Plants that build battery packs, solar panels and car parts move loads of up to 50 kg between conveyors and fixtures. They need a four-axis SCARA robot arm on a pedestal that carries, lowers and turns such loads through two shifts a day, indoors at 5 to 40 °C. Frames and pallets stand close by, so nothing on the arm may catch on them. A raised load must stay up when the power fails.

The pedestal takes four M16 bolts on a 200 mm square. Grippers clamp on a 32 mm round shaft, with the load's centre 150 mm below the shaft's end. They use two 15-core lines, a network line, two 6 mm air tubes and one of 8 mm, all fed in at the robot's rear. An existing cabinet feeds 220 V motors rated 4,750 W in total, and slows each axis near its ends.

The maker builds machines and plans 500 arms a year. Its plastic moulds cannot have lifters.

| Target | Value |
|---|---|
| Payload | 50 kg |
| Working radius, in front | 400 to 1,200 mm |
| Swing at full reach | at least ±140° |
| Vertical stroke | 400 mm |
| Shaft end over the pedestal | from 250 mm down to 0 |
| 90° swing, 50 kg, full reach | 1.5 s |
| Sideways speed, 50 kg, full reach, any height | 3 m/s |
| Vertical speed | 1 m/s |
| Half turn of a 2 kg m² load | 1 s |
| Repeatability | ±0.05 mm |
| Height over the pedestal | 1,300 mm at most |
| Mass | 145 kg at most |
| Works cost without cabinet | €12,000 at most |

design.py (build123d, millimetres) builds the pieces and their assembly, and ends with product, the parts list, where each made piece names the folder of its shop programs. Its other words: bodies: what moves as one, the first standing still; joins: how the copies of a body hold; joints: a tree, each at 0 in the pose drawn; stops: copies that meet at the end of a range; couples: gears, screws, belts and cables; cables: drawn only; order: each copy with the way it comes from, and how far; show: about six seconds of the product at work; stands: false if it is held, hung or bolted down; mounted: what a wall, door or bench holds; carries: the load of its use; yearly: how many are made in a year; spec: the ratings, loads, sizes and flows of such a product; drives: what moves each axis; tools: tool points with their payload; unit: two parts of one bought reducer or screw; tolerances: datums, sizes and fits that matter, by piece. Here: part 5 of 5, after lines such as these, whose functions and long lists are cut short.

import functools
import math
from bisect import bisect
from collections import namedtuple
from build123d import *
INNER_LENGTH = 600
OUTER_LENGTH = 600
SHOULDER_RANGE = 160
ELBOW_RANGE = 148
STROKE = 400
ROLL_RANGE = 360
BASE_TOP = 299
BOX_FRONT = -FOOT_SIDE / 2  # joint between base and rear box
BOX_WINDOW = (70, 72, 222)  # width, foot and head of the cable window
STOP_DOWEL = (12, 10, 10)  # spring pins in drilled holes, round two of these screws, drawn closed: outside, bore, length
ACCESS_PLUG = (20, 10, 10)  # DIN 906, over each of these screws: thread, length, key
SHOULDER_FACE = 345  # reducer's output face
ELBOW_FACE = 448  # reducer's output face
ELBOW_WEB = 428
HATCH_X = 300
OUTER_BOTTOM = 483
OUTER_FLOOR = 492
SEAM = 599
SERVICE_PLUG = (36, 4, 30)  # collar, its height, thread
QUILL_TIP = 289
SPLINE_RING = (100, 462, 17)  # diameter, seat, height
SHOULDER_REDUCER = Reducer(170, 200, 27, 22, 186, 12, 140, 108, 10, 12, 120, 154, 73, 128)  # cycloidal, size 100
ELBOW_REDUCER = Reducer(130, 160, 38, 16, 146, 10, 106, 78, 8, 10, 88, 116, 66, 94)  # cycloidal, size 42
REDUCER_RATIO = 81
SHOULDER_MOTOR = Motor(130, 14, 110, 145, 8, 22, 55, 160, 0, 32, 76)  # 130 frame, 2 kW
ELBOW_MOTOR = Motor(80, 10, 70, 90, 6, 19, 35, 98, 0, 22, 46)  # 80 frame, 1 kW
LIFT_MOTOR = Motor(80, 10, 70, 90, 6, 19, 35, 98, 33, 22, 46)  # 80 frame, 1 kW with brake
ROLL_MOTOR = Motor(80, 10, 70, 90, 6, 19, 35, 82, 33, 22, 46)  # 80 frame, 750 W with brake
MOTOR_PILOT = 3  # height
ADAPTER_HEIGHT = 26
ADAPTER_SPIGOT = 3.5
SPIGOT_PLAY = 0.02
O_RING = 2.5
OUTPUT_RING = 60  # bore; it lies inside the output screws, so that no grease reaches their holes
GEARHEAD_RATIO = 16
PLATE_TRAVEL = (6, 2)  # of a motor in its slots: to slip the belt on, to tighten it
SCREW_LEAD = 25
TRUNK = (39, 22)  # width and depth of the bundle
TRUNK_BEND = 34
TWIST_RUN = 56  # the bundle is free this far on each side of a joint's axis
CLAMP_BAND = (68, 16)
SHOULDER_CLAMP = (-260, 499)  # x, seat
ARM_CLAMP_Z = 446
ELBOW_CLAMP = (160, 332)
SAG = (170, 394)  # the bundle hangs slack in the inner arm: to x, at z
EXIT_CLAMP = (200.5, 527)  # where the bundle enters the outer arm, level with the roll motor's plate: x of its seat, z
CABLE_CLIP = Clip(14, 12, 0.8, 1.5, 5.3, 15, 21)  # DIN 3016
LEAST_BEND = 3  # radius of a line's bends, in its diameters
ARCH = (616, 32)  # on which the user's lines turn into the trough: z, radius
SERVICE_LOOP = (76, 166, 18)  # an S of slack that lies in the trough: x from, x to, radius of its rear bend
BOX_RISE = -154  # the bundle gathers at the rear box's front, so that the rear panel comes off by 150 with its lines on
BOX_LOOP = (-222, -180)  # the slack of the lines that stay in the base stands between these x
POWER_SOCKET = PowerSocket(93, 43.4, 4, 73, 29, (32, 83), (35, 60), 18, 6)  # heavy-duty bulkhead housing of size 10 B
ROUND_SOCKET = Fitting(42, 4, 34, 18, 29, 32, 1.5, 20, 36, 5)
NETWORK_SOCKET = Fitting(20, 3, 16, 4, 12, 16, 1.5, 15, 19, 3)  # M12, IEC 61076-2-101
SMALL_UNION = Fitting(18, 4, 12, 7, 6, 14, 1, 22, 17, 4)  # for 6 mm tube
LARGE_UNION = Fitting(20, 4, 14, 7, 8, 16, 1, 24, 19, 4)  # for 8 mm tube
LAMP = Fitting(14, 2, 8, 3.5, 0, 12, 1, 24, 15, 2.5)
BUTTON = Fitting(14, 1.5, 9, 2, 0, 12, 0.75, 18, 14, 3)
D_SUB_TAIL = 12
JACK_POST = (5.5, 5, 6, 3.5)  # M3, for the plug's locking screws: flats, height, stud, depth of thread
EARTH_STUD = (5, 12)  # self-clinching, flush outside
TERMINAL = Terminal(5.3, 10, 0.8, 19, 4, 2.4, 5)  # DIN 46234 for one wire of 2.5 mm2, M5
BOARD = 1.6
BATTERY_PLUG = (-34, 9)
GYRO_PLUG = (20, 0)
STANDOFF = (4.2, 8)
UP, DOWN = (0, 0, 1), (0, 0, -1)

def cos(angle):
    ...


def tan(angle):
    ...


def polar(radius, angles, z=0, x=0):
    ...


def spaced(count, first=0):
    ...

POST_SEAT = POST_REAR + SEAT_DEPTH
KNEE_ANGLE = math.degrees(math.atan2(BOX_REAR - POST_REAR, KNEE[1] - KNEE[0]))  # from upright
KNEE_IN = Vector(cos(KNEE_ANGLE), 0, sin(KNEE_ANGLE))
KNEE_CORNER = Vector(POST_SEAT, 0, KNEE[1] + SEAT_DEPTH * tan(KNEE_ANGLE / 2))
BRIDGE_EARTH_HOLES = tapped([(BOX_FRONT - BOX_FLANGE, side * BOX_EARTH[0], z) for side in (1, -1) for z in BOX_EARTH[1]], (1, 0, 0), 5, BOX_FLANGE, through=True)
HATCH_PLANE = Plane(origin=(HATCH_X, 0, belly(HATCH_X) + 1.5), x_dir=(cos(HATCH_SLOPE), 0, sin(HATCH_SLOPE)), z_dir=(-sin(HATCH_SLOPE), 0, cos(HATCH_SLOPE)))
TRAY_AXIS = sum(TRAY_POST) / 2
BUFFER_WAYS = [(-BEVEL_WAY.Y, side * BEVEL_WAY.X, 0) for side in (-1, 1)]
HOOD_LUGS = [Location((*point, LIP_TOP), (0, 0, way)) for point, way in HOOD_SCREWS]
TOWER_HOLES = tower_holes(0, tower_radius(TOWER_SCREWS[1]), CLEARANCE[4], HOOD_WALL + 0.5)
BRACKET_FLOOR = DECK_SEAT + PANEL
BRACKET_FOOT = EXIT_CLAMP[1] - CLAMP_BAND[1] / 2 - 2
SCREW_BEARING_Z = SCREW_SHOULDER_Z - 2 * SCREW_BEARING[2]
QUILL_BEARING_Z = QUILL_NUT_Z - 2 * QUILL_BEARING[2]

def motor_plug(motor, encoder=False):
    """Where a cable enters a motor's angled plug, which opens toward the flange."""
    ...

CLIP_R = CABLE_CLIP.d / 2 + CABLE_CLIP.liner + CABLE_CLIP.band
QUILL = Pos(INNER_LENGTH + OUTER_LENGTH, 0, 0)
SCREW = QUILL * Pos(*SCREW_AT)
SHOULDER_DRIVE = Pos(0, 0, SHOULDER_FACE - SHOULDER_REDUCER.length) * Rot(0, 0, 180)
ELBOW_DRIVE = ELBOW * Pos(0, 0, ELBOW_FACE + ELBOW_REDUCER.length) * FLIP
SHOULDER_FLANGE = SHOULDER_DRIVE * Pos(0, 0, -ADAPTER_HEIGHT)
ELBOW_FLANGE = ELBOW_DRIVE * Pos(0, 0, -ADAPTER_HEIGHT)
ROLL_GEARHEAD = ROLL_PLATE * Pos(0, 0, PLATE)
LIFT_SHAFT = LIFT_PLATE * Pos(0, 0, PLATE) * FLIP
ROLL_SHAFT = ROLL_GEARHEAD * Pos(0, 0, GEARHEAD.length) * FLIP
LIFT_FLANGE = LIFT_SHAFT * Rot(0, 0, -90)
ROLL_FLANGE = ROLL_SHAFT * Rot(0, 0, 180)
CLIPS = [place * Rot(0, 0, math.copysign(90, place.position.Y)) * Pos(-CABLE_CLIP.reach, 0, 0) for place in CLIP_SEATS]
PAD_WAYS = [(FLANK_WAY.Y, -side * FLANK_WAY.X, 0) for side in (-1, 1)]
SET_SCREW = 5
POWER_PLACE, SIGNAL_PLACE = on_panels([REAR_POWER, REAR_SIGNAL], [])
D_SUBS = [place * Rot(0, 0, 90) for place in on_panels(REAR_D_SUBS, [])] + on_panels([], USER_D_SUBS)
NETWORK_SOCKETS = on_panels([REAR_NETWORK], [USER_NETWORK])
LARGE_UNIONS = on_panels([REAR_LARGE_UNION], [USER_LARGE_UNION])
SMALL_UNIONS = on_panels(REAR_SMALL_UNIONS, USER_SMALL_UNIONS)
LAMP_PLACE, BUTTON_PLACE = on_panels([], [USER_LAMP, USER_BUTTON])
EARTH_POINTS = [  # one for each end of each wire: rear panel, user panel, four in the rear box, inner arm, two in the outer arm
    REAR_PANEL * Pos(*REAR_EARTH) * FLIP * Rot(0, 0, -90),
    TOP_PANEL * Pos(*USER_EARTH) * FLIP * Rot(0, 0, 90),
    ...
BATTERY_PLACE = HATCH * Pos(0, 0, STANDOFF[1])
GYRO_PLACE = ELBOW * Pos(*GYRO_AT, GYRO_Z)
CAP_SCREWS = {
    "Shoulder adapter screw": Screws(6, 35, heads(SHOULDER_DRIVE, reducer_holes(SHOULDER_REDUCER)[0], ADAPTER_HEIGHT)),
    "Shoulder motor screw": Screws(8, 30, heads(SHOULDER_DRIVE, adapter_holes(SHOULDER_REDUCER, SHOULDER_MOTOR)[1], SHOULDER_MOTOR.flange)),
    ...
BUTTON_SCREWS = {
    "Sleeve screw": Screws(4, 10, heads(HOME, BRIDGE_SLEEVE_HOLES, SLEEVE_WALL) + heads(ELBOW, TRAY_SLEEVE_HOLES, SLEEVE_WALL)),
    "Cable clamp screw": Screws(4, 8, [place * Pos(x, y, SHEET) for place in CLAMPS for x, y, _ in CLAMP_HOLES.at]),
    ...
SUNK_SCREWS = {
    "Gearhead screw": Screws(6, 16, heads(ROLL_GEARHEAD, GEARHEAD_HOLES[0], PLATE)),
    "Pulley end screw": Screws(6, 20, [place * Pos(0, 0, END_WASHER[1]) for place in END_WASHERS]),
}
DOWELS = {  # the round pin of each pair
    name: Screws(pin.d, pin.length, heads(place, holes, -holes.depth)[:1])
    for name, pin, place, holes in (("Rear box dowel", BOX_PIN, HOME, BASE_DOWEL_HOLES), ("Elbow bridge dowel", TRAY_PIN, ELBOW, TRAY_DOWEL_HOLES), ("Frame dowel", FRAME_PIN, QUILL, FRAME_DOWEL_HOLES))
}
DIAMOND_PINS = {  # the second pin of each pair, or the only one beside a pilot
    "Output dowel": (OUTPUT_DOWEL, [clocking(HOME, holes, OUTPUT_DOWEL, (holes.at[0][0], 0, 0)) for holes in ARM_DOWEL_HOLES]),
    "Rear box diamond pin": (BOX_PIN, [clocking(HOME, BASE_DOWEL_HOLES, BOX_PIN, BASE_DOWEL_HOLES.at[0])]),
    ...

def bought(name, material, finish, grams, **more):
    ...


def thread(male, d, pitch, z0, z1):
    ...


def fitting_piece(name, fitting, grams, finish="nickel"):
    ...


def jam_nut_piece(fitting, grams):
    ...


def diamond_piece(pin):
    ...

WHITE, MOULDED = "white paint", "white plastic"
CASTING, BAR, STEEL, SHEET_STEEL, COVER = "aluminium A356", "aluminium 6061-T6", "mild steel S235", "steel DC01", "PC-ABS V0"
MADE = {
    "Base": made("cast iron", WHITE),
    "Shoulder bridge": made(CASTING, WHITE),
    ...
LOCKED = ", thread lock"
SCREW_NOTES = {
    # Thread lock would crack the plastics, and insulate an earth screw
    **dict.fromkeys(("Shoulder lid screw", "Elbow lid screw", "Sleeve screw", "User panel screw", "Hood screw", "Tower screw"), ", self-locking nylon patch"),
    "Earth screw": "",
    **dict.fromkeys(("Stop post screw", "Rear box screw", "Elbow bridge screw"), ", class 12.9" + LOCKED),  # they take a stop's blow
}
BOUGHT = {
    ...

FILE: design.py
    "Shaft seal": bought("rotary shaft seal 35 x 52 x 7, type A, fkm", "rubber", "black rubber", 18),
    "Shoulder O-ring": {"bought": f"ORING {SHOULDER_REDUCER.ring}x{O_RING}"},
    "Elbow O-ring": {"bought": f"ORING {ELBOW_REDUCER.ring}x{O_RING}"},
    "Output O-ring": {"bought": f"ORING {OUTPUT_RING}x{O_RING}"},
    "Gear screw seal": bought("bonded seal M6, 6.7 x 11 x 1, nitrile, 400 bar", "zinc steel", "zinc steel", 0.3),  # ring and lip as one
    "Shaft key": bought("parallel key DIN6885 A 6 x 6 x 25, steel C45", "steel C45", "bright steel", 6.7),
    "Screw key": bought("parallel key DIN6885 A 5 x 5 x 20, steel C45", "steel C45", "bright steel", 3.7),
    "Grease plug": bought("taper screw plug DIN906 M12x1.5, steel, hexagon socket 6", STEEL, WHITE, 7, threads=[thread(True, 12, 1.5, 0, -10)]),
    "Access plug": bought("taper screw plug DIN906 M20x1.5, steel, hexagon socket 10", STEEL, WHITE, 20, threads=[thread(True, ACCESS_PLUG[0], 1.5, 0, -ACCESS_PLUG[1])]),
    "Service plug": bought("blanking plug M30x1.5, hexagon socket 12", "PA6", "dark grey plastic", 11, threads=[thread(True, SERVICE_PLUG[2], 1.5, 0, OUTER_BOTTOM - OUTER_FLOOR)]),
    "Power socket": bought("heavy-duty connector size 10 B, bulkhead housing with one lever and earth, three modules of 3 x 40 A and 4 x 10 A, 830 V", "aluminium A380", "grey paint", 240),
    "Power socket nut": {"bought": "ISO4032 M4" + LOCKED},
    "Signal socket": fitting_piece("circular panel socket, 37 poles, 60 V 3 A, keyed, M32 with a flat", ROUND_SOCKET, 110),
    "Socket nut": jam_nut_piece(ROUND_SOCKET, 13),
    "D-sub socket": bought("D-sub panel socket, 15 poles, 60 V 3 A", "steel DC01", "nickel", 12),
    "Jack post": bought("male-female hexagon standoff M3 x 5 + 6, 5.5 across flats, brass", "brass C360", "nickel", 1.2, threads=[thread(True, 3, 0.5, 0, -JACK_POST[2]), thread(False, 3, 0.5, JACK_POST[1], JACK_POST[1] - JACK_POST[3])]),
    "Jack post nut": {"bought": "ISO4032 M3" + LOCKED},
    "Network socket": fitting_piece("circular connector M12 X, 8 pins, panel, front mount, 50 V 0.5 A", NETWORK_SOCKET, 21),
    "Network nut": jam_nut_piece(NETWORK_SOCKET, 3),
    "Large air union": fitting_piece("push-in bulkhead union, 8 mm tube, 10 bar", LARGE_UNION, 36),
    "Large union nut": jam_nut_piece(LARGE_UNION, 4),
    "Small air union": fitting_piece("push-in bulkhead union, 6 mm tube, 10 bar", SMALL_UNION, 28),
    "Small union nut": jam_nut_piece(SMALL_UNION, 3),
    "Warning lamp": fitting_piece("panel indicator lamp 12 mm, LED, 24 V DC, amber", LAMP, 12, "orange plastic"),
    "Lamp nut": jam_nut_piece(LAMP, 2),
    "Brake release button": fitting_piece("sealed one-piece push switch M12, normally open, 24 V 2 A", BUTTON, 6),
    "Button nut": jam_nut_piece(BUTTON, 1),
    "Earth stud": {"bought": f"STUD M{EARTH_STUD[0]}x{EARTH_STUD[1]}"},
    "Earth terminal": bought("bare ring terminal 2.5 mm2, M5", "copper", "tin", 0.9),
    "Earth spring washer": bought("spring lock washer M5, DIN 127 B, 5.1 x 9.2 x 1.2", "zinc steel", "zinc steel", 0.36),
    "Earth nut": {"bought": "ISO4032 M5"},
    "Hood insert": {"bought": "INSERT M5x8"},
    "Neck insert": {"bought": "INSERT M4x4"},
    "Panel insert": {"bought": "INSERT M4x6"},
    "Standoff": {"bought": f"STANDOFF M3x{STANDOFF[1]}"},
    "Bracket nut": {"bought": "CLINCH M4"},
    "Cable clip": bought(f"retaining clamp DIN 3016-1 with rubber profile, {CABLE_CLIP.d} x {CABLE_CLIP.width}, for M5", "zinc steel", "zinc steel", 7.8),
    "Clip washer": {"bought": "ISO7089 M5"},
    "Set screw": {"bought": f"ISO4026 M5x{SET_SCREW}" + LOCKED},
    "Motor plate washer": {"bought": "ISO7089 M6"},
    "Shoulder washer": {"bought": "ISO7089 M10"},
    "Elbow washer": bought("plain washer, small series, ISO 7092 for M8, 8.4 x 15 x 1.6, 300 HV", "zinc steel", "zinc steel", 1.5),
    "Elbow bridge washer": bought("plain washer, small series, ISO 7092 for M10, 10.5 x 18 x 1.6, 300 HV", "zinc steel", "zinc steel", 2.1),
    **{name: diamond_piece(pin) for name, (pin, _) in DIAMOND_PINS.items()},
    "Stop dowel": bought(f"slotted spring pin ISO13337 {STOP_DOWEL[0]} x {STOP_DOWEL[2]}", "spring steel", "blackened steel", 2.6),
    **{name: {"bought": f"ISO10642 M{s.d}x{s.length}" + LOCKED} for name, s in SUNK_SCREWS.items()},
    **{name: {"bought": f"ISO4762 M{s.d}x{s.length}" + SCREW_NOTES.get(name, LOCKED)} for name, s in CAP_SCREWS.items()},
    **{name: {"bought": f"ISO7380 M{s.d}x{s.length}" + SCREW_NOTES.get(name, LOCKED)} for name, s in BUTTON_SCREWS.items()},
    **{name: {"bought": f"ISO2338 {s.d}x{s.length}"} for name, s in DOWELS.items()},
}


def copies(*names):
    """Copies by name: "Pin" gives all of them, "Pin-2" one, "Pin-2-4" the second to the fourth."""
    counts = {name: len(s.places) for name, s in {**CAP_SCREWS, **BUTTON_SCREWS, **SUNK_SCREWS}.items()}
    found = []
    for name in names:
        piece = name.rstrip("0123456789-") if name[-1].isdigit() else name
        span = [int(n) for n in name[len(piece) :].split("-") if n] or [1, counts.get(piece, 1)]
        found += [f"{piece}-{n}" for n in range(span[0], span[-1] + 1)]
    return found


def joined(how, *pairs):
    return [[copy, copies(other)[0], how] for name, other in pairs for copy in copies(name)]


# Harness: drawn as bare cables, without plugs, braid, or the rubber tape that the clamps squeeze
# All lines are robot cable and polyurethane tube for 360 degrees of twist a metre each way. They lie loose between
# the clamps, 0.66 m across the shoulder and 0.52 m across the elbow, which makes 240 and 285 degrees a metre

Lane = namedtuple("Lane", "d finish across deep")
POWER, SIGNAL, USER, AIR, EARTH = "orange rubber", "black rubber", "grey rubber", "blue plastic", "green plastic"
LANES = {
    "elbow power": Lane(8, POWER, -15, -7),
    "roll encoder": Lane(6, SIGNAL, -7.5, -7),
    "roll power": Lane(8, POWER, 0, -7),
    "lift encoder": Lane(6, SIGNAL, 7.5, -7),
    "lift power": Lane(8, POWER, 15, -7),
    "inner earth": Lane(4, EARTH, -17, 0),
    "elbow encoder": Lane(6, SIGNAL, -11.5, 0),
    "battery": Lane(2.5, "red plastic", -6.5, 0),
    "panel": Lane(4, USER, -2.5, 0),
    "network": Lane(6, USER, 3.5, 0),
    "gyro": Lane(4, SIGNAL, 10, 0),
    "outer earth": Lane(4, EARTH, 15.5, 0),
    "first air": Lane(6, AIR, -15.5, 7),
    "large air": Lane(8, AIR, -8, 7),
    "second air": Lane(6, AIR, -0.5, 7),
    "first user": Lane(7, USER, 6.5, 7),
    "second user": Lane(7, USER, 14.5, 7),
}
PANEL_EARTH = Lane(4, EARTH, 22, 0)  # it joins the user's lines in the trough
POST_RUN = POST_SEAT + 23
BOX_RUN = 258
SHOULDER_RUN, ARM_RUN, ELBOW_RUN = SHOULDER_CLAMP[1] + TRUNK[1] / 2, ARM_CLAMP_Z - TRUNK[1] / 2, ELBOW_CLAMP[1] - TRUNK[1] / 2
LOW_RUN = ELBOW_WEB - 28
KNEE_RUN = KNEE_CORNER + KNEE_IN * 21
EXIT_RUN = INNER_LENGTH + EXIT_CLAMP[0] + TRUNK[1] / 2
TROUGH_RUN = BRACKET_FLOOR + TRUNK[1] / 2
Corner = namedtuple("Corner", "body x z bend", defaults=(TRUNK_BEND,))
ROUTE = [  # of the bundle's middle line
    Corner("base", BOX_RISE, BOX_RUN - TRUNK_BEND - 2),
    Corner("base", BOX_RISE, BOX_RUN),
    Corner("base", KNEE_RUN.X + (KNEE_RUN.Z - BOX_RUN) * tan(KNEE_ANGLE), BOX_RUN),
    Corner("base", POST_RUN, KNEE_RUN.Z - (POST_RUN - KNEE_RUN.X) / tan(KNEE_ANGLE)),
    Corner("base", POST_RUN, SHOULDER_RUN),
    Corner("base", 0, SHOULDER_RUN),
    Corner("inner arm", 0, SAG[1]),
    Corner("inner arm", *SAG),
    Corner("inner arm", HATCH_X - 50, ARM_RUN),
    Corner("inner arm", HATCH_X + 30, ARM_RUN),
    Corner("inner arm", INNER_LENGTH - 130, LOW_RUN),
    Corner("inner arm", INNER_LENGTH, LOW_RUN),
    Corner("outer arm", INNER_LENGTH, ELBOW_RUN),
    Corner("outer arm", INNER_LENGTH + TRAY_AXIS, ELBOW_RUN),
    Corner("outer arm", INNER_LENGTH + TRAY_AXIS, OUTER_BOTTOM + 5),
    Corner("outer arm", EXIT_RUN, BRACKET_FOOT - 4),
    Corner("outer arm", EXIT_RUN, EXIT_CLAMP[1] + CLAMP_BAND[1]),
]
LOOP_REAR, LOOP_FRONT, LOOP_BEND = INNER_LENGTH + SERVICE_LOOP[0], INNER_LENGTH + SERVICE_LOOP[1], SERVICE_LOOP[2]
LOOP_TOP = TROUGH_RUN + 2 * LOOP_BEND + 2
LOOP = [  # with this slack the user panel lifts off, and passes through the hood's window with its lines on
    Corner("outer arm", EXIT_RUN, *ARCH),
    Corner("outer arm", (LOOP_REAR + LOOP_FRONT) / 2, TROUGH_RUN),
    Corner("outer arm", LOOP_REAR, TROUGH_RUN, LOOP_BEND),
    Corner("outer arm", LOOP_REAR, LOOP_TOP, LOOP_BEND),
    Corner("outer arm", LOOP_FRONT, LOOP_TOP, ARCH[1]),
    Corner("outer arm", LOOP_FRONT, LOOP_TOP + ARCH[1] + 2),
]
AHEAD, BACK = (1, 0, 0), (-1, 0, 0)


def spot(body, point, way):
    return [body, [round(v, 2) for v in Vector(point)], [round(v, 4) for v in Vector(way).normalized()]]


def arc(corner, before, after, radius):
    """Place and direction at both ends of a bend, and in the middle of a wide one."""
    half = before.get_angle(after) / 2
    start, end = [(corner + way * (side * radius * tan(half)), way) for side, way in ((-1, before), (1, after))]
    if half < 25:
        return [start, end] if half > 0.1 else [start]
    return [start, (corner + (after - before).normalized() * (radius / cos(half) - radius), (before + after).normalized()), end]


def legs(corners):
    return [(b - a).normalized() for a, b in zip(corners, corners[1:])]


def trunk(lane, route):
    """A cable's points along the bundle. Through a joint it hangs free, so that it can twist."""
    corners, points = [Vector(row.x, lane.across, row.z) for row in route], []
    ways = legs(corners)
    for row, corner, before, after in zip(route, corners, ways[:1] + ways, ways + ways[-1:]):
        bend = arc(corner, before, after, row.bend)
        if row.x in (0, INNER_LENGTH):
            bend = [(corner + way * along, way) for way, along in ((before, -TWIST_RUN), (after, TWIST_RUN)) if way.X > 0.5]
        points += [spot(row.body, point + Vector(-way.Z, 0, way.X) * lane.deep, way) for point, way in bend]
    return points

def cable(d, finish, *course):
    """A line through spots; the bare corners between two spots are rounded."""
    points, corners = [], []
    for item in course:
        if isinstance(item, list):
            ways = legs([Vector(points[-1][1]), *corners, Vector(item[1])]) if corners else []
            points += [spot(item[0], *place) for bend in zip(corners, ways, ways[1:]) for place in arc(*bend, LEAST_BEND * d)] + [item]
            corners = []
        else:
            corners.append(Vector(item))
    return {"d": d, "finish": finish, "through": points}


def beyond(end, distance):
    return Vector(end[1]) + Vector(end[2]) * distance


def leaving(place, tail, across=0.0, up=0.0):
    """A cable's first point, behind a fitting of the rear panel."""
    return spot("base", (place * Pos(0, 0, -tail)).position + Vector(0, across, up), AHEAD)


def arriving(place, tail):
    return spot("outer arm", (place * Pos(0, 0, -tail)).position, UP)


def plugged(body, flange, motor, encoder=False):
    mouth = (flange * Pos(motor_plug(motor, encoder))).position
    return spot(body, mouth, mouth - (flange * Pos(motor_plug(motor, encoder) + Vector(UP))).position)


def crimped(body, place, way):
    """At the mouth of an earth terminal; way is 1 for a wire that leaves it, -1 for one that arrives."""
    mouth = Vector(TERMINAL.length - TERMINAL.palm / 2, 0, TERMINAL.tube / 2)
    point = (place * Pos(mouth)).position
    return spot(body, point, (place * Pos(mouth + Vector(way, 0))).position - point)


def through_trunk(name, first, *rest, route=ROUTE, until=math.inf):
    """From the rear panel or an earth terminal across the rear box, along the bundle, and on to its other end."""
    lane, (_, y, z) = LANES[name], first[1]
    x, bend = BOX_RISE - lane.deep, LEAST_BEND * lane.d + 2
    if lane.finish == EARTH:
        out = beyond(first, bend)
        start = [out, out + Vector(x - out.X, 0, 3 * bend), Vector(x, lane.across, z + 4 * bend)]
    else:
        low = min(z, ROUTE[0].z - bend)
        start = [spot("base", (x - bend, lane.across, low), AHEAD), Vector(x, lane.across, low)]
    run = [point for point in trunk(lane, route) if point[1][0] < until]
    return cable(lane.d, lane.finish, first, *start, *run, *rest)


def to_user_panel(name, first, place, tail):
    return through_trunk(name, first, arriving(place, tail), route=ROUTE + LOOP)


def over_exit(name, z):
    return Vector(EXIT_RUN - LANES[name].deep, LANES[name].across, z)


def clipped(place, name, side, way):
    """Two cables lie in a clip, one over the other."""
    return spot("outer arm", (place * Pos(0, 0, CLIP_R + side * (CABLE_CLIP.d - LANES[name].d) / 2)).position, way)


def to_elbow_motor(name, first, encoder):
    """Past the trough, through the clip on the deck, and from below into the plug."""
    clip, end = clipped(CLIPS[0], name, -1 if encoder else 1, BACK), plugged("outer arm", ELBOW_FLANGE, ELBOW_MOTOR, encoder)
    (x, y, _), (_, side, z) = end[1], clip[1]
    return through_trunk(name, first, over_exit(name, ARCH[0] - 4 * encoder), beyond(clip, -24), clip, beyond(clip, 24), (x + 4, side, z - 6), (x, y, z - 7 - 4 * encoder), end)


def to_lift_motor(name, first, encoder):
    """Round the roll motor's gearhead, through the clip on the rim, and from below into the plug."""
    clip, end = clipped(CLIPS[1], name, 1 if encoder else -1, AHEAD), plugged("outer arm", LIFT_FLANGE, LIFT_MOTOR, encoder)
    (x, y, _), (_, side, z) = end[1], clip[1]
    turn = over_exit(name, z)
    return through_trunk(name, first, turn, Vector(turn.X, side, z), clip, beyond(clip, 30), Vector(x, y, z - 4), end)


def to_roll_motor(name, first, encoder):
    return through_trunk(name, first, spot("outer arm", over_exit(name, SEAM), UP), plugged("outer arm", ROLL_FLANGE, ROLL_MOTOR, encoder))


def to_shoulder_motor(d, finish, first, encoder):
    """In a loop beside the bundle, through the window, and from above into the plug."""
    end, (rear, front), top = plugged("base", SHOULDER_FLANGE, SHOULDER_MOTOR, encoder), BOX_LOOP, BOX_WINDOW[2] - 18
    (x, y, _), z = end[1], first[1][2]
    side = math.copysign(BOX_WINDOW[0] / 2 - 7, y)
    dip = [(rear, side, z - 45), (front, side, z - 45), (front, side, top)] if encoder else [(rear, side, top)]
    return cable(d, finish, first, (rear, first[1][1], z), *dip, (BOX_FRONT, side, top), (x, y, top), end)


def earth_loop(first, terminal):
    """From the rear panel over an arch to a terminal in the rear box."""
    end, (rear, front), top, bend = crimped("base", terminal, -1), BOX_LOOP, BOX_WINDOW[2] - 60, LEAST_BEND * PANEL_EARTH.d + 1
    out, turn = beyond(first, bend), beyond(end, -bend)
    side = math.copysign(BOX_WINDOW[0] / 2 + 5, turn.Y)
    return cable(PANEL_EARTH.d, EARTH, first, out, (rear, side, out.Z + bend), (rear, side, top), (front, turn.Y, top), (front, turn.Y, turn.Z), turn, end)


def inner_earth():
    """Through the inner arm's clamp, and back to its terminal."""
    end, drop = crimped("inner arm", INNER_TERMINAL, -1), Vector(0, 0, -25)
    out, turn = spot("inner arm", beyond(end, -30) + drop, AHEAD), beyond(end, -44)
    return through_trunk("inner earth", crimped("base", BOX_TERMINALS[3], 1), out, turn + drop, turn, end, until=HATCH_X + 30)


def outer_earth():
    end = crimped("outer arm", OUTER_TERMINAL, -1)
    turn = over_exit("outer earth", end[1][2])
    return through_trunk("outer earth", crimped("base", BOX_TERMINALS[1], 1), turn, Vector(turn.X, *end[1][1:]), end)


def panel_earth():
    first, end, run = crimped("outer arm", PANEL_TERMINAL, 1), crimped("outer arm", USER_STUD, -1), trunk(PANEL_EARTH, LOOP)[1:]
    out, turn = beyond(first, 15), beyond(end, -15)
    return cable(PANEL_EARTH.d, EARTH, first, out, Vector(out.X, out.Y - 10, ARCH[0]), beyond(run[0], -55), *run, spot("outer arm", turn - Vector(0, 0, 30), UP), turn, end)


def lamp_wire():
    first, end = [*arriving(BUTTON_PLACE, BUTTON.tail)[:2], list(DOWN)], arriving(LAMP_PLACE, LAMP.tail)
    low = beyond(end, -12)
    return cable(3, USER, first, (*first[1][:2], low.Z), low, end)


def gyro_cable(first):
    end = spot("outer arm", (GYRO_PLACE * Pos(*GYRO_PLUG, BOARD)).position, DOWN)
    turn = over_exit("gyro", LOOP_TOP)
    return through_trunk("gyro", first, turn, Vector(turn.X - 20, end[1][1], turn.Z), Vector(*end[1][:2], turn.Z), end)


REAR_STUD, USER_STUD, *BOX_TERMINALS, INNER_TERMINAL, OUTER_TERMINAL, PANEL_TERMINAL = EARTH_POINTS
SHOULDER_TAIL, ELBOW_TAIL, LIFT_TAIL, ROLL_TAIL, EARTH_TAIL = [leaving(POWER_PLACE, POWER_SOCKET.tail, *at) for at in ((-9, 20), (-9, 0), (9, 0), (0, -12), (-12, -25))]
SIGNAL_TAIL = [leaving(SIGNAL_PLACE, ROUND_SOCKET.tail, y, z) for y, z, _ in [*polar(10, spaced(6)), (0, 0, 0)]]
CABLES = [
    to_shoulder_motor(9, POWER, SHOULDER_TAIL, False),
    to_shoulder_motor(6, SIGNAL, SIGNAL_TAIL[0], True),
    to_elbow_motor("elbow power", ELBOW_TAIL, False),
    to_elbow_motor("elbow encoder", SIGNAL_TAIL[3], True),
    to_lift_motor("lift power", LIFT_TAIL, False),
    to_lift_motor("lift encoder", SIGNAL_TAIL[5], True),
    to_roll_motor("roll power", ROLL_TAIL, False),
    to_roll_motor("roll encoder", SIGNAL_TAIL[4], True),
    gyro_cable(SIGNAL_TAIL[1]),
    to_user_panel("panel", SIGNAL_TAIL[6], BUTTON_PLACE, BUTTON.tail),
    to_user_panel("first user", leaving(D_SUBS[1], D_SUB_TAIL), D_SUBS[2], D_SUB_TAIL),
    to_user_panel("second user", leaving(D_SUBS[0], D_SUB_TAIL), D_SUBS[3], D_SUB_TAIL),
    to_user_panel("network", leaving(NETWORK_SOCKETS[0], NETWORK_SOCKET.tail), NETWORK_SOCKETS[1], NETWORK_SOCKET.tail),
    to_user_panel("large air", leaving(LARGE_UNIONS[0], LARGE_UNION.tail), LARGE_UNIONS[1], LARGE_UNION.tail),
    to_user_panel("first air", leaving(SMALL_UNIONS[1], SMALL_UNION.tail), SMALL_UNIONS[2], SMALL_UNION.tail),
    to_user_panel("second air", leaving(SMALL_UNIONS[0], SMALL_UNION.tail), SMALL_UNIONS[3], SMALL_UNION.tail),
    earth_loop(EARTH_TAIL, BOX_TERMINALS[2]),
    earth_loop(crimped("base", REAR_STUD, 1), BOX_TERMINALS[0]),
    inner_earth(),
    outer_earth(),
    panel_earth(),
    lamp_wire(),
    through_trunk("battery", SIGNAL_TAIL[2], spot("inner arm", (BATTERY_PLACE * Pos(*BATTERY_PLUG, BOARD)).position, -HATCH_PLANE.z_dir), until=SAG[0] + TRUNK_BEND),
]


# Order of assembly

def put(names, way=None, travel=0, **more):
    step = {"put": [name if name[0] == "@" else copy for name in names.split(", ") for copy in copies(name)]}
    return {**step, "from": [round(v, 4) for v in way], "travel": travel, **more} if way else {**step, **more}


def group(name, *steps):
    return {"group": name, "steps": list(steps)}


LEFT, RIGHT = (0, -1, 0), (0, 1, 0)
HATCH_OUT = tuple(-HATCH_PLANE.z_dir)
TOWER_WAYS = [tuple(-Vector(holes.way)) for holes in TOWER_HOLES]


def motor_group(joint, motor, key, way, *more):
    parts = f"{joint} stator, {joint} rotor, {joint} encoder" + f", {joint} brake" * bool(motor.brake)
    return group(f"{joint.lower()} motor", put(parts), put(f"Shaft key-{key}", way, 10), *more)


def drive_group(joint, number, under, over):
    """Adapter and motor come from under a reducer, its gear screw from over it."""
    name = joint.lower()
    return [
        group(f"{name} adapter", put(f"{joint} adapter"), put(f"Shaft seal-{number}", over, 12), put(f"Grease plug-{number + 2}", RIGHT, 20)),
        motor_group(joint, SHOULDER_MOTOR if number == 1 else ELBOW_MOTOR, number, BACK if number == 1 else AHEAD),
        group(
            f"{name} drive",
            put(f"{joint} reducer case, {joint} reducer carrier, {joint} input gear"),
            put(f"{joint} O-ring", under, 30),
            put(f"@{name} adapter", under, 35),
            put(f"{joint} adapter screw", under, 45),
            put(f"@{name} motor", under, 65),
            put(f"{joint} motor screw", under, 35),
            put(f"Gear screw seal-{number}", over, 25),
            put(f"{joint} gear screw", over, 80),
            put(f"Output O-ring-{number}", over, 10),
        ),
    ]


def earthing(n, *way, **more):
    return [put(f"Earth {piece}", *way, **more) for piece in (f"terminal-{n}", f"spring washer-{n}", f"screw-{n - 2}")]


ORDER = [
    put("Base"),
    put("Floor cover", DOWN, 20),
    put("Floor cover screw", DOWN, 20),
    *drive_group("Shoulder", 1, DOWN, UP),
    put("@shoulder drive", UP, 260),
    put("Shoulder case screw", UP, 50),
    group("inner arm", put("Inner arm"), put("Output dowel-1", DOWN, 65), put("Output dowel-2", UP, 45)),
    put("@inner arm", UP, 60),
    put("Shoulder washer-1-12", UP, 120),
    put("Shoulder output screw", UP, 160),
    put("Grease plug-1-2", LEFT, 20),
    put("Access plug-5", RIGHT, 20),
    *drive_group("Elbow", 2, UP, DOWN),
    put("@elbow drive", UP, 40),
    put("Elbow washer-1-10", DOWN, 100),
    put("Elbow output screw", DOWN, 130),
    put("Rear box dowel, Rear box diamond pin", BACK, 30),
    put("Shoulder bridge", BACK, 220),
    put("Rear box screw", BACK, 220),
    put("Stop dowel-1-2", UP, 20),
    group("stop post", put("Stop post"), *(put(f"Stop pad-{k + 1}", way, 10) for k, way in enumerate(PAD_WAYS))),
    put("@stop post", path=[[0, 0, 10], [0, -100, 0]]),
    put("Stop post screw", UP, 40),
    put("Access plug-1-4", UP, 35),
    put("Outer arm", UP, 200),
    put("Elbow washer-11-20", UP, 120),
    put("Elbow case screw", UP, 150),
    put("Service plug", DOWN, 20),
    put("Access plug-6", RIGHT, 20),
    group("elbow bridge", put("Elbow bridge"), put("Elbow bridge dowel, Elbow bridge diamond pin", UP, 20), *(put(f"Elbow buffer-{k + 1}", way, 10) for k, way in enumerate(BUFFER_WAYS))),
    put("@elbow bridge", DOWN, 160),
    put("Elbow bridge washer-1-4", UP, 120),
    put("Elbow bridge screw", UP, 150),
    group("harness bracket", put("Harness bracket"), put("Bracket nut-1-2", BACK, 10)),
    put("@harness bracket", UP, 100),
    put("Bracket screw", UP, 80),
    put("Cable sleeve-1", UP, 60),
    put("Sleeve screw-1-3", UP, 40),
    put("Cable sleeve-2", DOWN, 60),
    put("Sleeve screw-4-6", DOWN, 40),
    put("Cable clamp-1", UP, 30),
    put("Cable clamp screw-1-2", UP, 35),
    put("Cable clamp-2", DOWN, 130),
    put("Cable clamp screw-3-4", DOWN, 130),
    put("Cable clamp-3", DOWN, 30),
    put("Cable clamp screw-5-6", DOWN, 35),
    put("Cable clamp-4", AHEAD, 30),
    put("Cable clamp screw-7-8", AHEAD, 35),
    group("nose", put("Nose housing"), put("Spline flange, Spline nut, Quill", UP, 220), put("Spline screw", UP, 40)),
    put("@nose", DOWN, 600),
    put("Nose screw", DOWN, 60),
    put("Roll pulley", UP, 600),
    put("Roll pulley screw", UP, 120),
    put("Upper spline nut", UP, 600),
    put("Upper nut screw", UP, 120),
    put("Roll belt", UP, 600),
    motor_group("Roll", ROLL_MOTOR, 4, AHEAD),
    group(
        "roll drive",
        put("Gearhead case, Gearhead output, Gearhead input"),
        put("Roll motor plate", DOWN, 50),
        put("Gearhead screw", DOWN, 30),
        put("Shaft key-5", AHEAD, 10),
        put("Gearhead pulley", DOWN, 40),
        put("End washer-3", DOWN, 10),
        put("Pulley end screw-3", DOWN, 25),
        put("Set screw-3", AHEAD, 25),
        put("@roll motor", UP, 45),
        put("Roll motor screw", UP, 30),
    ),
    put("@roll drive", path=[[PLATE_TRAVEL[0], 0, 0], [0, 0, 120]]),
    put("Motor plate washer-5-8", UP, 90),
    put("Motor plate screw-5-8", UP, 110),
    put("Belt eccentric-2", UP, 90),
    put("Eccentric screw-2", UP, 110),
    put("Housing dowel", UP, 60),
    group(
        "lift frame",
        put("Lift frame"),
        put("Frame dowel, Frame diamond pin", DOWN, 25),
        put("Lift rail, Rail block-1-2", LEFT, 40),
        put("Rail screw", RIGHT, 20),
        put("Carriage", LEFT, 40),
        put("Block screw", LEFT, 70),
    ),
    group(
        "lift",
        put("Screw housing"),
        put("Screw bearing inner-1, Screw bearing outer-1", UP, 35),
        put("Screw bearing inner-2, Screw bearing outer-2", UP, 20),
        put("Screw retainer", UP, 10),
        put("Retainer screw-1-4", UP, 20),
        put("Lift buffer-1", UP, 20),
        put("Ball screw, Ball nut", UP, 110),
        put("Nut spacer", DOWN, 50),
        put("Screw lock nut", DOWN, 50),
        put("@lift frame", path=[[0, 0, 140], [0, 120, 0]]),
        put("Frame screw-1-4", DOWN, 35),
        put("Ball nut screw-1-2", path=[[0, 0, -35], [0, -100, 0]]),
        put("Ball nut screw-3-4", path=[[0, 0, -35], [0, -70, 0]]),
        put("Screw key", AHEAD, 10),
        put("Screw pulley", DOWN, 35),
        put("End washer-2", DOWN, 10),
        put("Pulley end screw-2", DOWN, 25),
        put("Set screw-2", AHEAD, 25),
        put("Lift belt", DOWN, 35),
    ),
    put("@lift", UP, 570),
    put("Quill bearing inner-1, Quill bearing outer-1", UP, 45),
    put("Quill bearing inner-2, Quill bearing outer-2", UP, 35),
    put("Quill lock nut", UP, 20),
    put("Quill retainer", UP, 60),
    put("Retainer screw-5-8", UP, 25),
    put("Housing screw", UP, 60),
    motor_group(
        "Lift", LIFT_MOTOR, 3, AHEAD,
        put("Lift motor plate", DOWN, 45),
        put("Lift motor screw", UP, 25),
        put("Motor pulley", DOWN, 40),
        put("End washer-1", DOWN, 10),
        put("Pulley end screw-1", DOWN, 25),
        put("Set screw-1", AHEAD, 25),
    ),
    put("@lift motor", path=[[PLATE_TRAVEL[0], 0, 0], [0, 0, 90]]),
    put("Motor plate washer-1-4", UP, 50),
    put("Motor plate screw-1-4", UP, 70),
    put("Belt eccentric-1", UP, 50),
    put("Eccentric screw-1", UP, 70),
    group("top plate", put("Top plate"), put("Lift buffer-2", DOWN, 20)),
    put("@top plate", UP, 50),
    put("Top bearing inner, Top bearing outer", UP, 25),
    put("Circlip", UP, 15),
    put("Frame screw-5-7", UP, 35),
    put("Gyro board", UP, 110),
    put("Board screw-5-8", UP, 110),
    put("Cable clip-1-2", UP, 60),
    put("Clip washer-1-2", UP, 60),
    put("Clip screw", UP, 60),
    *(step for n, (_, y, _) in enumerate(BRIDGE_EARTH_HOLES.at, 3) for step in earthing(n, path=[[-40, 0, 0], [0, -y, 0], [-120, 0, 0]])),
    *earthing(7, path=[[0, 0, -50], [-20, 15, 0], [0, 0, -80]]),
    *earthing(8, UP, 120),
    *earthing(9, UP, 120),
    group(
        "rear panel",
        put("Rear panel"),
        put("Earth stud-1", BACK, 20),
        put("Power socket, Signal socket, Network socket-1, Large air union-1, Small air union-1-2, D-sub socket-1-2", BACK, 35),
        put("Power socket screw", BACK, 40),
        put("Power socket nut-1-4, Socket nut, Network nut-1, Large union nut-1, Small union nut-1-2", AHEAD, 35),
        put("Jack post-1-4", BACK, 15),
        put("Jack post nut-1-4, Earth terminal-1", AHEAD, 25),
        put("Earth spring washer-1", AHEAD, 25),
        put("Earth nut-1", AHEAD, 25),
    ),
    put("@rear panel", BACK, 150),
    put("Rear panel screw", BACK, 15),
    put("Post cover", BACK, 30),
    put("Post cover screw-1-4", BACK, 15),
    put("Post cover screw-5-6", tuple(-KNEE_IN), 15),
    put("Shoulder lid", UP, 25),
    put("Shoulder lid screw", UP, 35),
    put("Elbow lid", DOWN, 25),
    put("Elbow lid screw", DOWN, 45),
    group("hatch", put("Hatch"), put("Standoff-1-4", HATCH_OUT, 15), put("Battery board", tuple(HATCH_PLANE.z_dir), 15), put("Board screw-1-4", tuple(HATCH_PLANE.z_dir), 15)),
    put("@hatch", HATCH_OUT, 40),
    put("Hatch screw", HATCH_OUT, 20),
    group("hood", put("Hood"), put("Hood lug-1-10", DOWN, 45), put("Hood insert-1-10", DOWN, 15), put("Panel insert-1-4", UP, 15), *(put(f"Neck insert-{k + 1}", way, 15) for k, way in enumerate(TOWER_WAYS))),
    put("@hood", UP, 520),
    put("Hood screw-1-8", DOWN, 135),
    put("Hood screw-9", path=[[0, 0, -89], [-14, -38, 0]]),
    put("Hood screw-10", path=[[0, 0, -89], [-14, 38, 0]]),
    put("Tower cover", UP, 340),
    *(put(f"Tower screw-{k + 1}", way, 15) for k, way in enumerate(TOWER_WAYS)),
    group(
        "user panel",
        put("User panel"),
        put("Network socket-2, Large air union-2, Small air union-3-4, D-sub socket-3-4, Warning lamp, Brake release button, Earth stud-2", UP, 35),
        put("Network nut-2, Large union nut-2, Small union nut-3-4, Lamp nut, Button nut", DOWN, 35),
        put("Jack post-5-8", UP, 15),
        put("Jack post nut-5-8, Earth terminal-2", DOWN, 25),
        put("Earth spring washer-2", DOWN, 25),
        put("Earth nut-2", DOWN, 25),
    ),
    put("@user panel", UP, 40),
    put("User panel screw", UP, 15),
]


def hinge(name, on, moves, place, travel=None):
    joint = {"name": name, "type": "hinge", "on": on, "moves": moves, "at": [round(v, 3) for v in place.position], "axis": list(UP)}
    return {**joint, "range": [-travel, travel]} if travel else joint


def fit(d, z, x=0, size="H7", **more):
    return {"at": [x + d / 2, 0, z], "size": size, **more}


def adapter_fits(reducer, motor):
    """The motor's pilot runs true to the spigot, which centres the input gear in the reducer."""
    spigot = fit(reducer.pilot - SPIGOT_PLAY, ADAPTER_SPIGOT / 2, size="js6")
    return {"datums": [[0, reducer.ring / 2, 0], spigot["at"]], "features": [spigot, fit(motor.pilot, MOTOR_PILOT / 2 - ADAPTER_HEIGHT, position=0.03)]}


def arm_fits():
    """The elbow's seat is parallel to the shoulder's, and the arm's length is held between their bores."""
    shoulder, elbow = fit(SHOULDER_REDUCER.output, SHOULDER_FACE - 2), fit(ELBOW_REDUCER.output, ELBOW_FACE + 2, INNER_LENGTH, position=0.1)
    faces = [[x + reducer.output / 2 - 3, 0, z] for x, reducer, z in ((0, SHOULDER_REDUCER, SHOULDER_FACE), (INNER_LENGTH, ELBOW_REDUCER, ELBOW_FACE))]
    return {"datums": [faces[0], shoulder["at"]], "features": [shoulder, elbow, {"at": faces[1], "place": 0.05}]}


product = {
    "name": "Four-axis SCARA robot arm",
    "yearly": 500,
    "pieces": {**{name: {"folder": name.lower().replace(" ", "_"), **piece} for name, piece in MADE.items()}, **BOUGHT},
    "bodies": {
        "base": copies("Base"),
        "shoulder rotor": copies("Shoulder rotor", "Shaft key-1", "Shoulder input gear", "Shoulder gear screw", "Gear screw seal-1"),
        "inner arm": copies(
            "Inner arm", "Shoulder reducer carrier", "Output O-ring-1-2", "Shoulder output screw", "Elbow reducer carrier", "Elbow output screw",
            "Shoulder washer-1-12", "Elbow washer-1-10", "Output dowel-1-2", "Grease plug-1-2",
            "Hatch", "Hatch screw", "Standoff-1-4", "Battery board", "Board screw-1-4", "Cable clamp-2", "Cable clamp screw-3-4",
            "Earth terminal-7", "Earth spring washer-7", "Earth screw-5",
        ),
        "outer arm": copies(
            "Outer arm", "Elbow reducer case", "Elbow case screw", "Elbow buffer-1-2", "Elbow O-ring", "Elbow adapter", "Elbow adapter screw", "Shaft seal-2",
            "Elbow washer-11-20", "Grease plug-4", "Access plug-6", "Belt eccentric-1-2", "Eccentric screw",
            "Elbow stator", "Elbow encoder", "Elbow motor screw", "Elbow bridge", "Elbow bridge screw", "Elbow bridge washer-1-4", "Elbow lid", "Elbow lid screw",
            "Elbow bridge dowel", "Elbow bridge diamond pin", "Harness bracket", "Bracket nut-1-2", "Bracket screw", "Cable clip-1-2", "Clip washer-1-2", "Clip screw",
            "Cable sleeve-2", "Sleeve screw-4-6", "Cable clamp-3-4", "Cable clamp screw-5-8", "Service plug", "Gyro board", "Board screw-5-8",
            "Nose housing", "Nose screw", "Spline flange", "Spline screw", "Roll belt", "Lift belt",
            "Roll motor plate", "Gearhead case", "Gearhead screw", "Roll stator", "Roll brake", "Roll encoder", "Roll motor screw",
            "Lift motor plate", "Lift stator", "Lift brake", "Lift encoder", "Lift motor screw", "Motor plate screw", "Motor plate washer-1-8",
            "Screw housing", "Housing screw", "Housing dowel", "Screw bearing outer-1-2", "Screw retainer", "Retainer screw-1-4", "Lift buffer-1-2",
            "Lift frame", "Frame screw", "Frame dowel", "Frame diamond pin", "Lift rail", "Rail screw", "Top plate", "Top bearing outer",
            "Hood", "Tower cover", "Tower screw", "Neck insert-1-2", "Hood lug-1-10", "Hood insert-1-10", "Hood screw",
            "Panel insert-1-4", "User panel", "User panel screw", "D-sub socket-3-4", "Jack post-5-8", "Jack post nut-5-8", "Network socket-2", "Network nut-2",
            "Large air union-2", "Large union nut-2", "Small air union-3-4", "Small union nut-3-4", "Warning lamp", "Lamp nut", "Brake release button", "Button nut",
            "Earth stud-2", "Earth terminal-2", "Earth spring washer-2", "Earth nut-2", "Earth terminal-8-9", "Earth spring washer-8-9", "Earth screw-6-7",
        ),
        "elbow rotor": copies("Elbow rotor", "Shaft key-2", "Elbow input gear", "Elbow gear screw", "Gear screw seal-2"),
        "carriage": copies(
            "Carriage", "Rail block-1-2", "Block screw", "Ball nut", "Ball nut screw", "Quill bearing outer-1-2", "Quill retainer", "Retainer screw-5-8",
        ),
        "ball screw": copies("Ball screw", "Screw bearing inner-1-2", "Nut spacer", "Screw lock nut", "Screw key", "Screw pulley", "Set screw-2", "End washer-2", "Pulley end screw-2", "Top bearing inner", "Circlip"),
        "lift rotor": copies("Lift rotor", "Shaft key-3", "Motor pulley", "Set screw-1", "End washer-1", "Pulley end screw-1"),
        "quill": copies("Quill", "Quill bearing inner-1-2", "Quill lock nut"),
        "spline nut": copies("Spline nut", "Roll pulley", "Roll pulley screw", "Upper spline nut", "Upper nut screw"),
        "gearhead": copies("Gearhead output", "Shaft key-5", "Gearhead pulley", "Set screw-3", "End washer-3", "Pulley end screw-3"),
        "roll rotor": copies("Roll rotor", "Shaft key-4", "Gearhead input"),
    },
    "joins": [
        # The seals' rubber skins, the m6 dowels and the k5 journal are drawn at their nominal size
        *joined("press", ("Shaft seal-1", "Shoulder adapter"), ("Shaft seal-2", "Elbow adapter"), ("Top bearing inner", "Ball screw")),
        *joined("press", ("Rear box dowel", "Base"), ("Elbow bridge dowel", "Elbow bridge"), ("Frame dowel", "Lift frame")),
        *joined("press", ("Rear box diamond pin", "Base"), ("Elbow bridge diamond pin", "Elbow bridge"), ("Frame diamond pin", "Lift frame")),
        *joined("press", ("Housing dowel", "Outer arm")),
        *joined("press", ("Output dowel-1-2", "Inner arm"), ("Stop dowel-1-2", "Shoulder bridge")),
        # Standoffs, studs and the bracket's nuts are clinched, and inserts melted in; their knurls aren't drawn
        *joined("press", ("Standoff-1-4", "Hatch"), ("Earth stud-1", "Rear panel"), ("Earth stud-2", "User panel"), ("Bracket nut-1-2", "Harness bracket")),
        *joined("press", ("Neck insert-1-2", "Hood"), ("Panel insert-1-4", "Hood"), *((f"Hood insert-{n + 1}", f"Hood lug-{n + 1}") for n in range(len(HOOD_LUGS)))),
        *joined("glue", ("Hood lug-1-10", "Hood")),  # solvent-welded, each pushed up onto its key
        *joined("glue", ("Stop pad-1-2", "Stop post"), ("Elbow buffer-1-2", "Elbow bridge")),
        *joined("glue", ("Lift buffer-1", "Screw retainer"), ("Lift buffer-2", "Top plate")),
    ],
    "joints": [
        hinge("shoulder", "base", "inner arm", SHOULDER_DRIVE, SHOULDER_RANGE),
        hinge("elbow", "inner arm", "outer arm", ELBOW_DRIVE, ELBOW_RANGE),
        {"name": "lift", "type": "slide", "on": "outer arm", "moves": "carriage", "at": [INNER_LENGTH + OUTER_LENGTH, 0, SPLINE_RING[1]], "axis": list(UP), "range": [-STROKE, 0]},
        hinge("roll", "carriage", "quill", QUILL * Pos(0, 0, QUILL_BEARING_Z), ROLL_RANGE),
        hinge("shoulder rotor", "base", "shoulder rotor", SHOULDER_FLANGE),
        hinge("elbow rotor", "outer arm", "elbow rotor", ELBOW_FLANGE),
        hinge("ball screw", "outer arm", "ball screw", SCREW * Pos(0, 0, SCREW_BEARING_Z)),
        hinge("lift rotor", "outer arm", "lift rotor", LIFT_SHAFT),
        hinge("spline nut", "outer arm", "spline nut", QUILL * Pos(0, 0, SPLINE_RING[1])),
        hinge("gearhead", "outer arm", "gearhead", ROLL_GEARHEAD),
        hinge("roll rotor", "outer arm", "roll rotor", ROLL_SHAFT),
    ],
    # The ranges are the controller's, which also keeps the folded arm off the shoulder bridge. The shoulder's and the
    # elbow's buffers lie 1 degree beyond them, and the lift's lie 1 mm beyond the ends named here
    # A robot that has lost its zeros can only be jogged, at 250 mm/s or 3 J
    # The lift then runs 7 mm past its stroke at most, with the drive at its peak; the rail goes on for 12 mm
    "stops": [
        {"joint": "lift", "at": 0, "between": ["Ball nut-1", "Lift buffer-2"]},
        {"joint": "lift", "at": -STROKE, "between": ["Ball nut-1", "Lift buffer-1"]},
    ],
    "couples": [
        {"follows": "shoulder rotor", "drive": "shoulder", "ratio": REDUCER_RATIO, "between": ["Shoulder input gear-1", "Shoulder reducer carrier-1"], "unit": True},
        {"follows": "elbow rotor", "drive": "elbow", "ratio": -REDUCER_RATIO, "between": ["Elbow input gear-1", "Elbow reducer carrier-1"], "unit": True},
        {"follows": "ball screw", "drive": "lift", "ratio": -360 / SCREW_LEAD, "between": ["Ball screw-1", "Ball nut-1"], "unit": True},
        {"follows": "lift rotor", "drive": "ball screw", "between": ["Motor pulley-1", "Screw pulley-1"], "belt": "Lift belt-1"},
        {"follows": "spline nut", "drive": "roll", "ratio": 1, "between": ["Spline nut-1", "Quill-1"], "unit": True},  # balls in straight grooves, no gearing
        {"follows": "gearhead", "drive": "spline nut", "between": ["Gearhead pulley-1", "Roll pulley-1"], "belt": "Roll belt-1"},
        {"follows": "roll rotor", "drive": "gearhead", "ratio": GEARHEAD_RATIO, "between": ["Gearhead input-1", "Gearhead output-1"], "unit": True},
    ],
    "drives": [
        {"joint": "shoulder", "by": ["Shoulder stator-1", "Shoulder rotor-1"], "rated": 415, "peak": 1200, "speed": 270},
        {"joint": "elbow", "by": ["Elbow stator-1", "Elbow rotor-1"], "rated": 205, "peak": 600, "speed": 270},
        {"joint": "lift", "by": ["Lift stator-1", "Lift rotor-1"], "rated": 1080, "peak": 1900, "speed": 1120, "brake": True},  # the brake holds 1770 N
        {"joint": "roll", "by": ["Roll stator-1", "Roll rotor-1"], "rated": 40, "peak": 65, "speed": 645, "brake": True},  # as the belt allows
    ],
    "tools": [{"on": "Quill-1", "at": [INNER_LENGTH + OUTER_LENGTH, 0, QUILL_TIP], "payload_kg": 50}],
    # The controller's cabinet holds the drivers, the contactors and the two-channel stop circuit, and feeds these rails:
    #   220 V three-phase from four drivers, by the power socket: shoulder motor 11 A (33 A peak, 2.5 mm2), elbow and lift
    #     motors 6 A (18 A peak, 1.5 mm2), each on the three 40 A contacts of one module; roll motor limited to 4.4 A, which
    #     is 65 N m at the quill (1.5 mm2), on three 10 A contacts; one power cable each. Each driver trips on overload.
    #   24 V 2 A from the brake outputs, by four of the power socket's 10 A contacts: lift and roll brakes, 0.5 A each, in their motors' cables.
    #     The stop button makes a stop of category 1 (IEC 60204-1): the drivers brake all axes at peak torque, and after 0.8 s
    #     a safety relay opens the contactors and these outputs, so that the springs apply both brakes at a standstill.
    #     Without power, each driver's dynamic-brake relay closes its motor's windings over resistors.
    #   24 V 0.1 A, by the signal socket: warning lamp, and the button that asks the controller to free the brakes (panel cable).
    #   5 V 0.2 A each, by the signal socket: four absolute encoders, one cable each, and the gyro board (gyro cable, RS-485).
    #   3.6 V 0.2 mA from the battery board, bridged at the signal socket into each encoder cable: the turn counters.
    #   Earth, 2.5 mm2, one wire to a terminal, on masked faces: from the power socket to the rear box; from there to the
    #     rear panel, the inner arm and the outer arm; from the outer arm to the user panel.
    #     Each motor has an earth core in its cable, and the shoulder motor's also earths the base.
    #   The user's two 15-core lines (60 V 1 A), network line and three air tubes run from the rear panel to the user panel.
    "cables": CABLES,
    "order": ORDER,
    "show": [
        {"move": {"shoulder": -70, "elbow": 60}, "seconds": 1},
        {"move": {"lift": -250}, "seconds": 0.6},
        {"move": {"lift": 0}, "seconds": 0.6},
        {"move": {"shoulder": 95, "elbow": -100, "roll": 360}, "seconds": 1.6},
        {"move": {"lift": -250}, "seconds": 0.6},
        {"move": {"lift": 0}, "seconds": 0.6},
        {"move": {"shoulder": 0, "elbow": 0, "roll": 0}, "seconds": 1.2},
    ],
    "tolerances": {
        "Base": {"features": [fit(SHOULDER_REDUCER.case, BASE_TOP - 10)]},
        "Inner arm": arm_fits(),
        "Outer arm": {"features": [fit(ELBOW_REDUCER.case, OUTER_FLOOR)]},
        "Shoulder adapter": adapter_fits(SHOULDER_REDUCER, SHOULDER_MOTOR),
        "Elbow adapter": adapter_fits(ELBOW_REDUCER, ELBOW_MOTOR),
    },
    "carries": [{"on": ["Quill-1"], "newtons": 490}],
    "stands": False,
    "mounted": ["Base-1"],
    "spec": {"grams": 126000, "volts": 220, "watts": 4750},
}
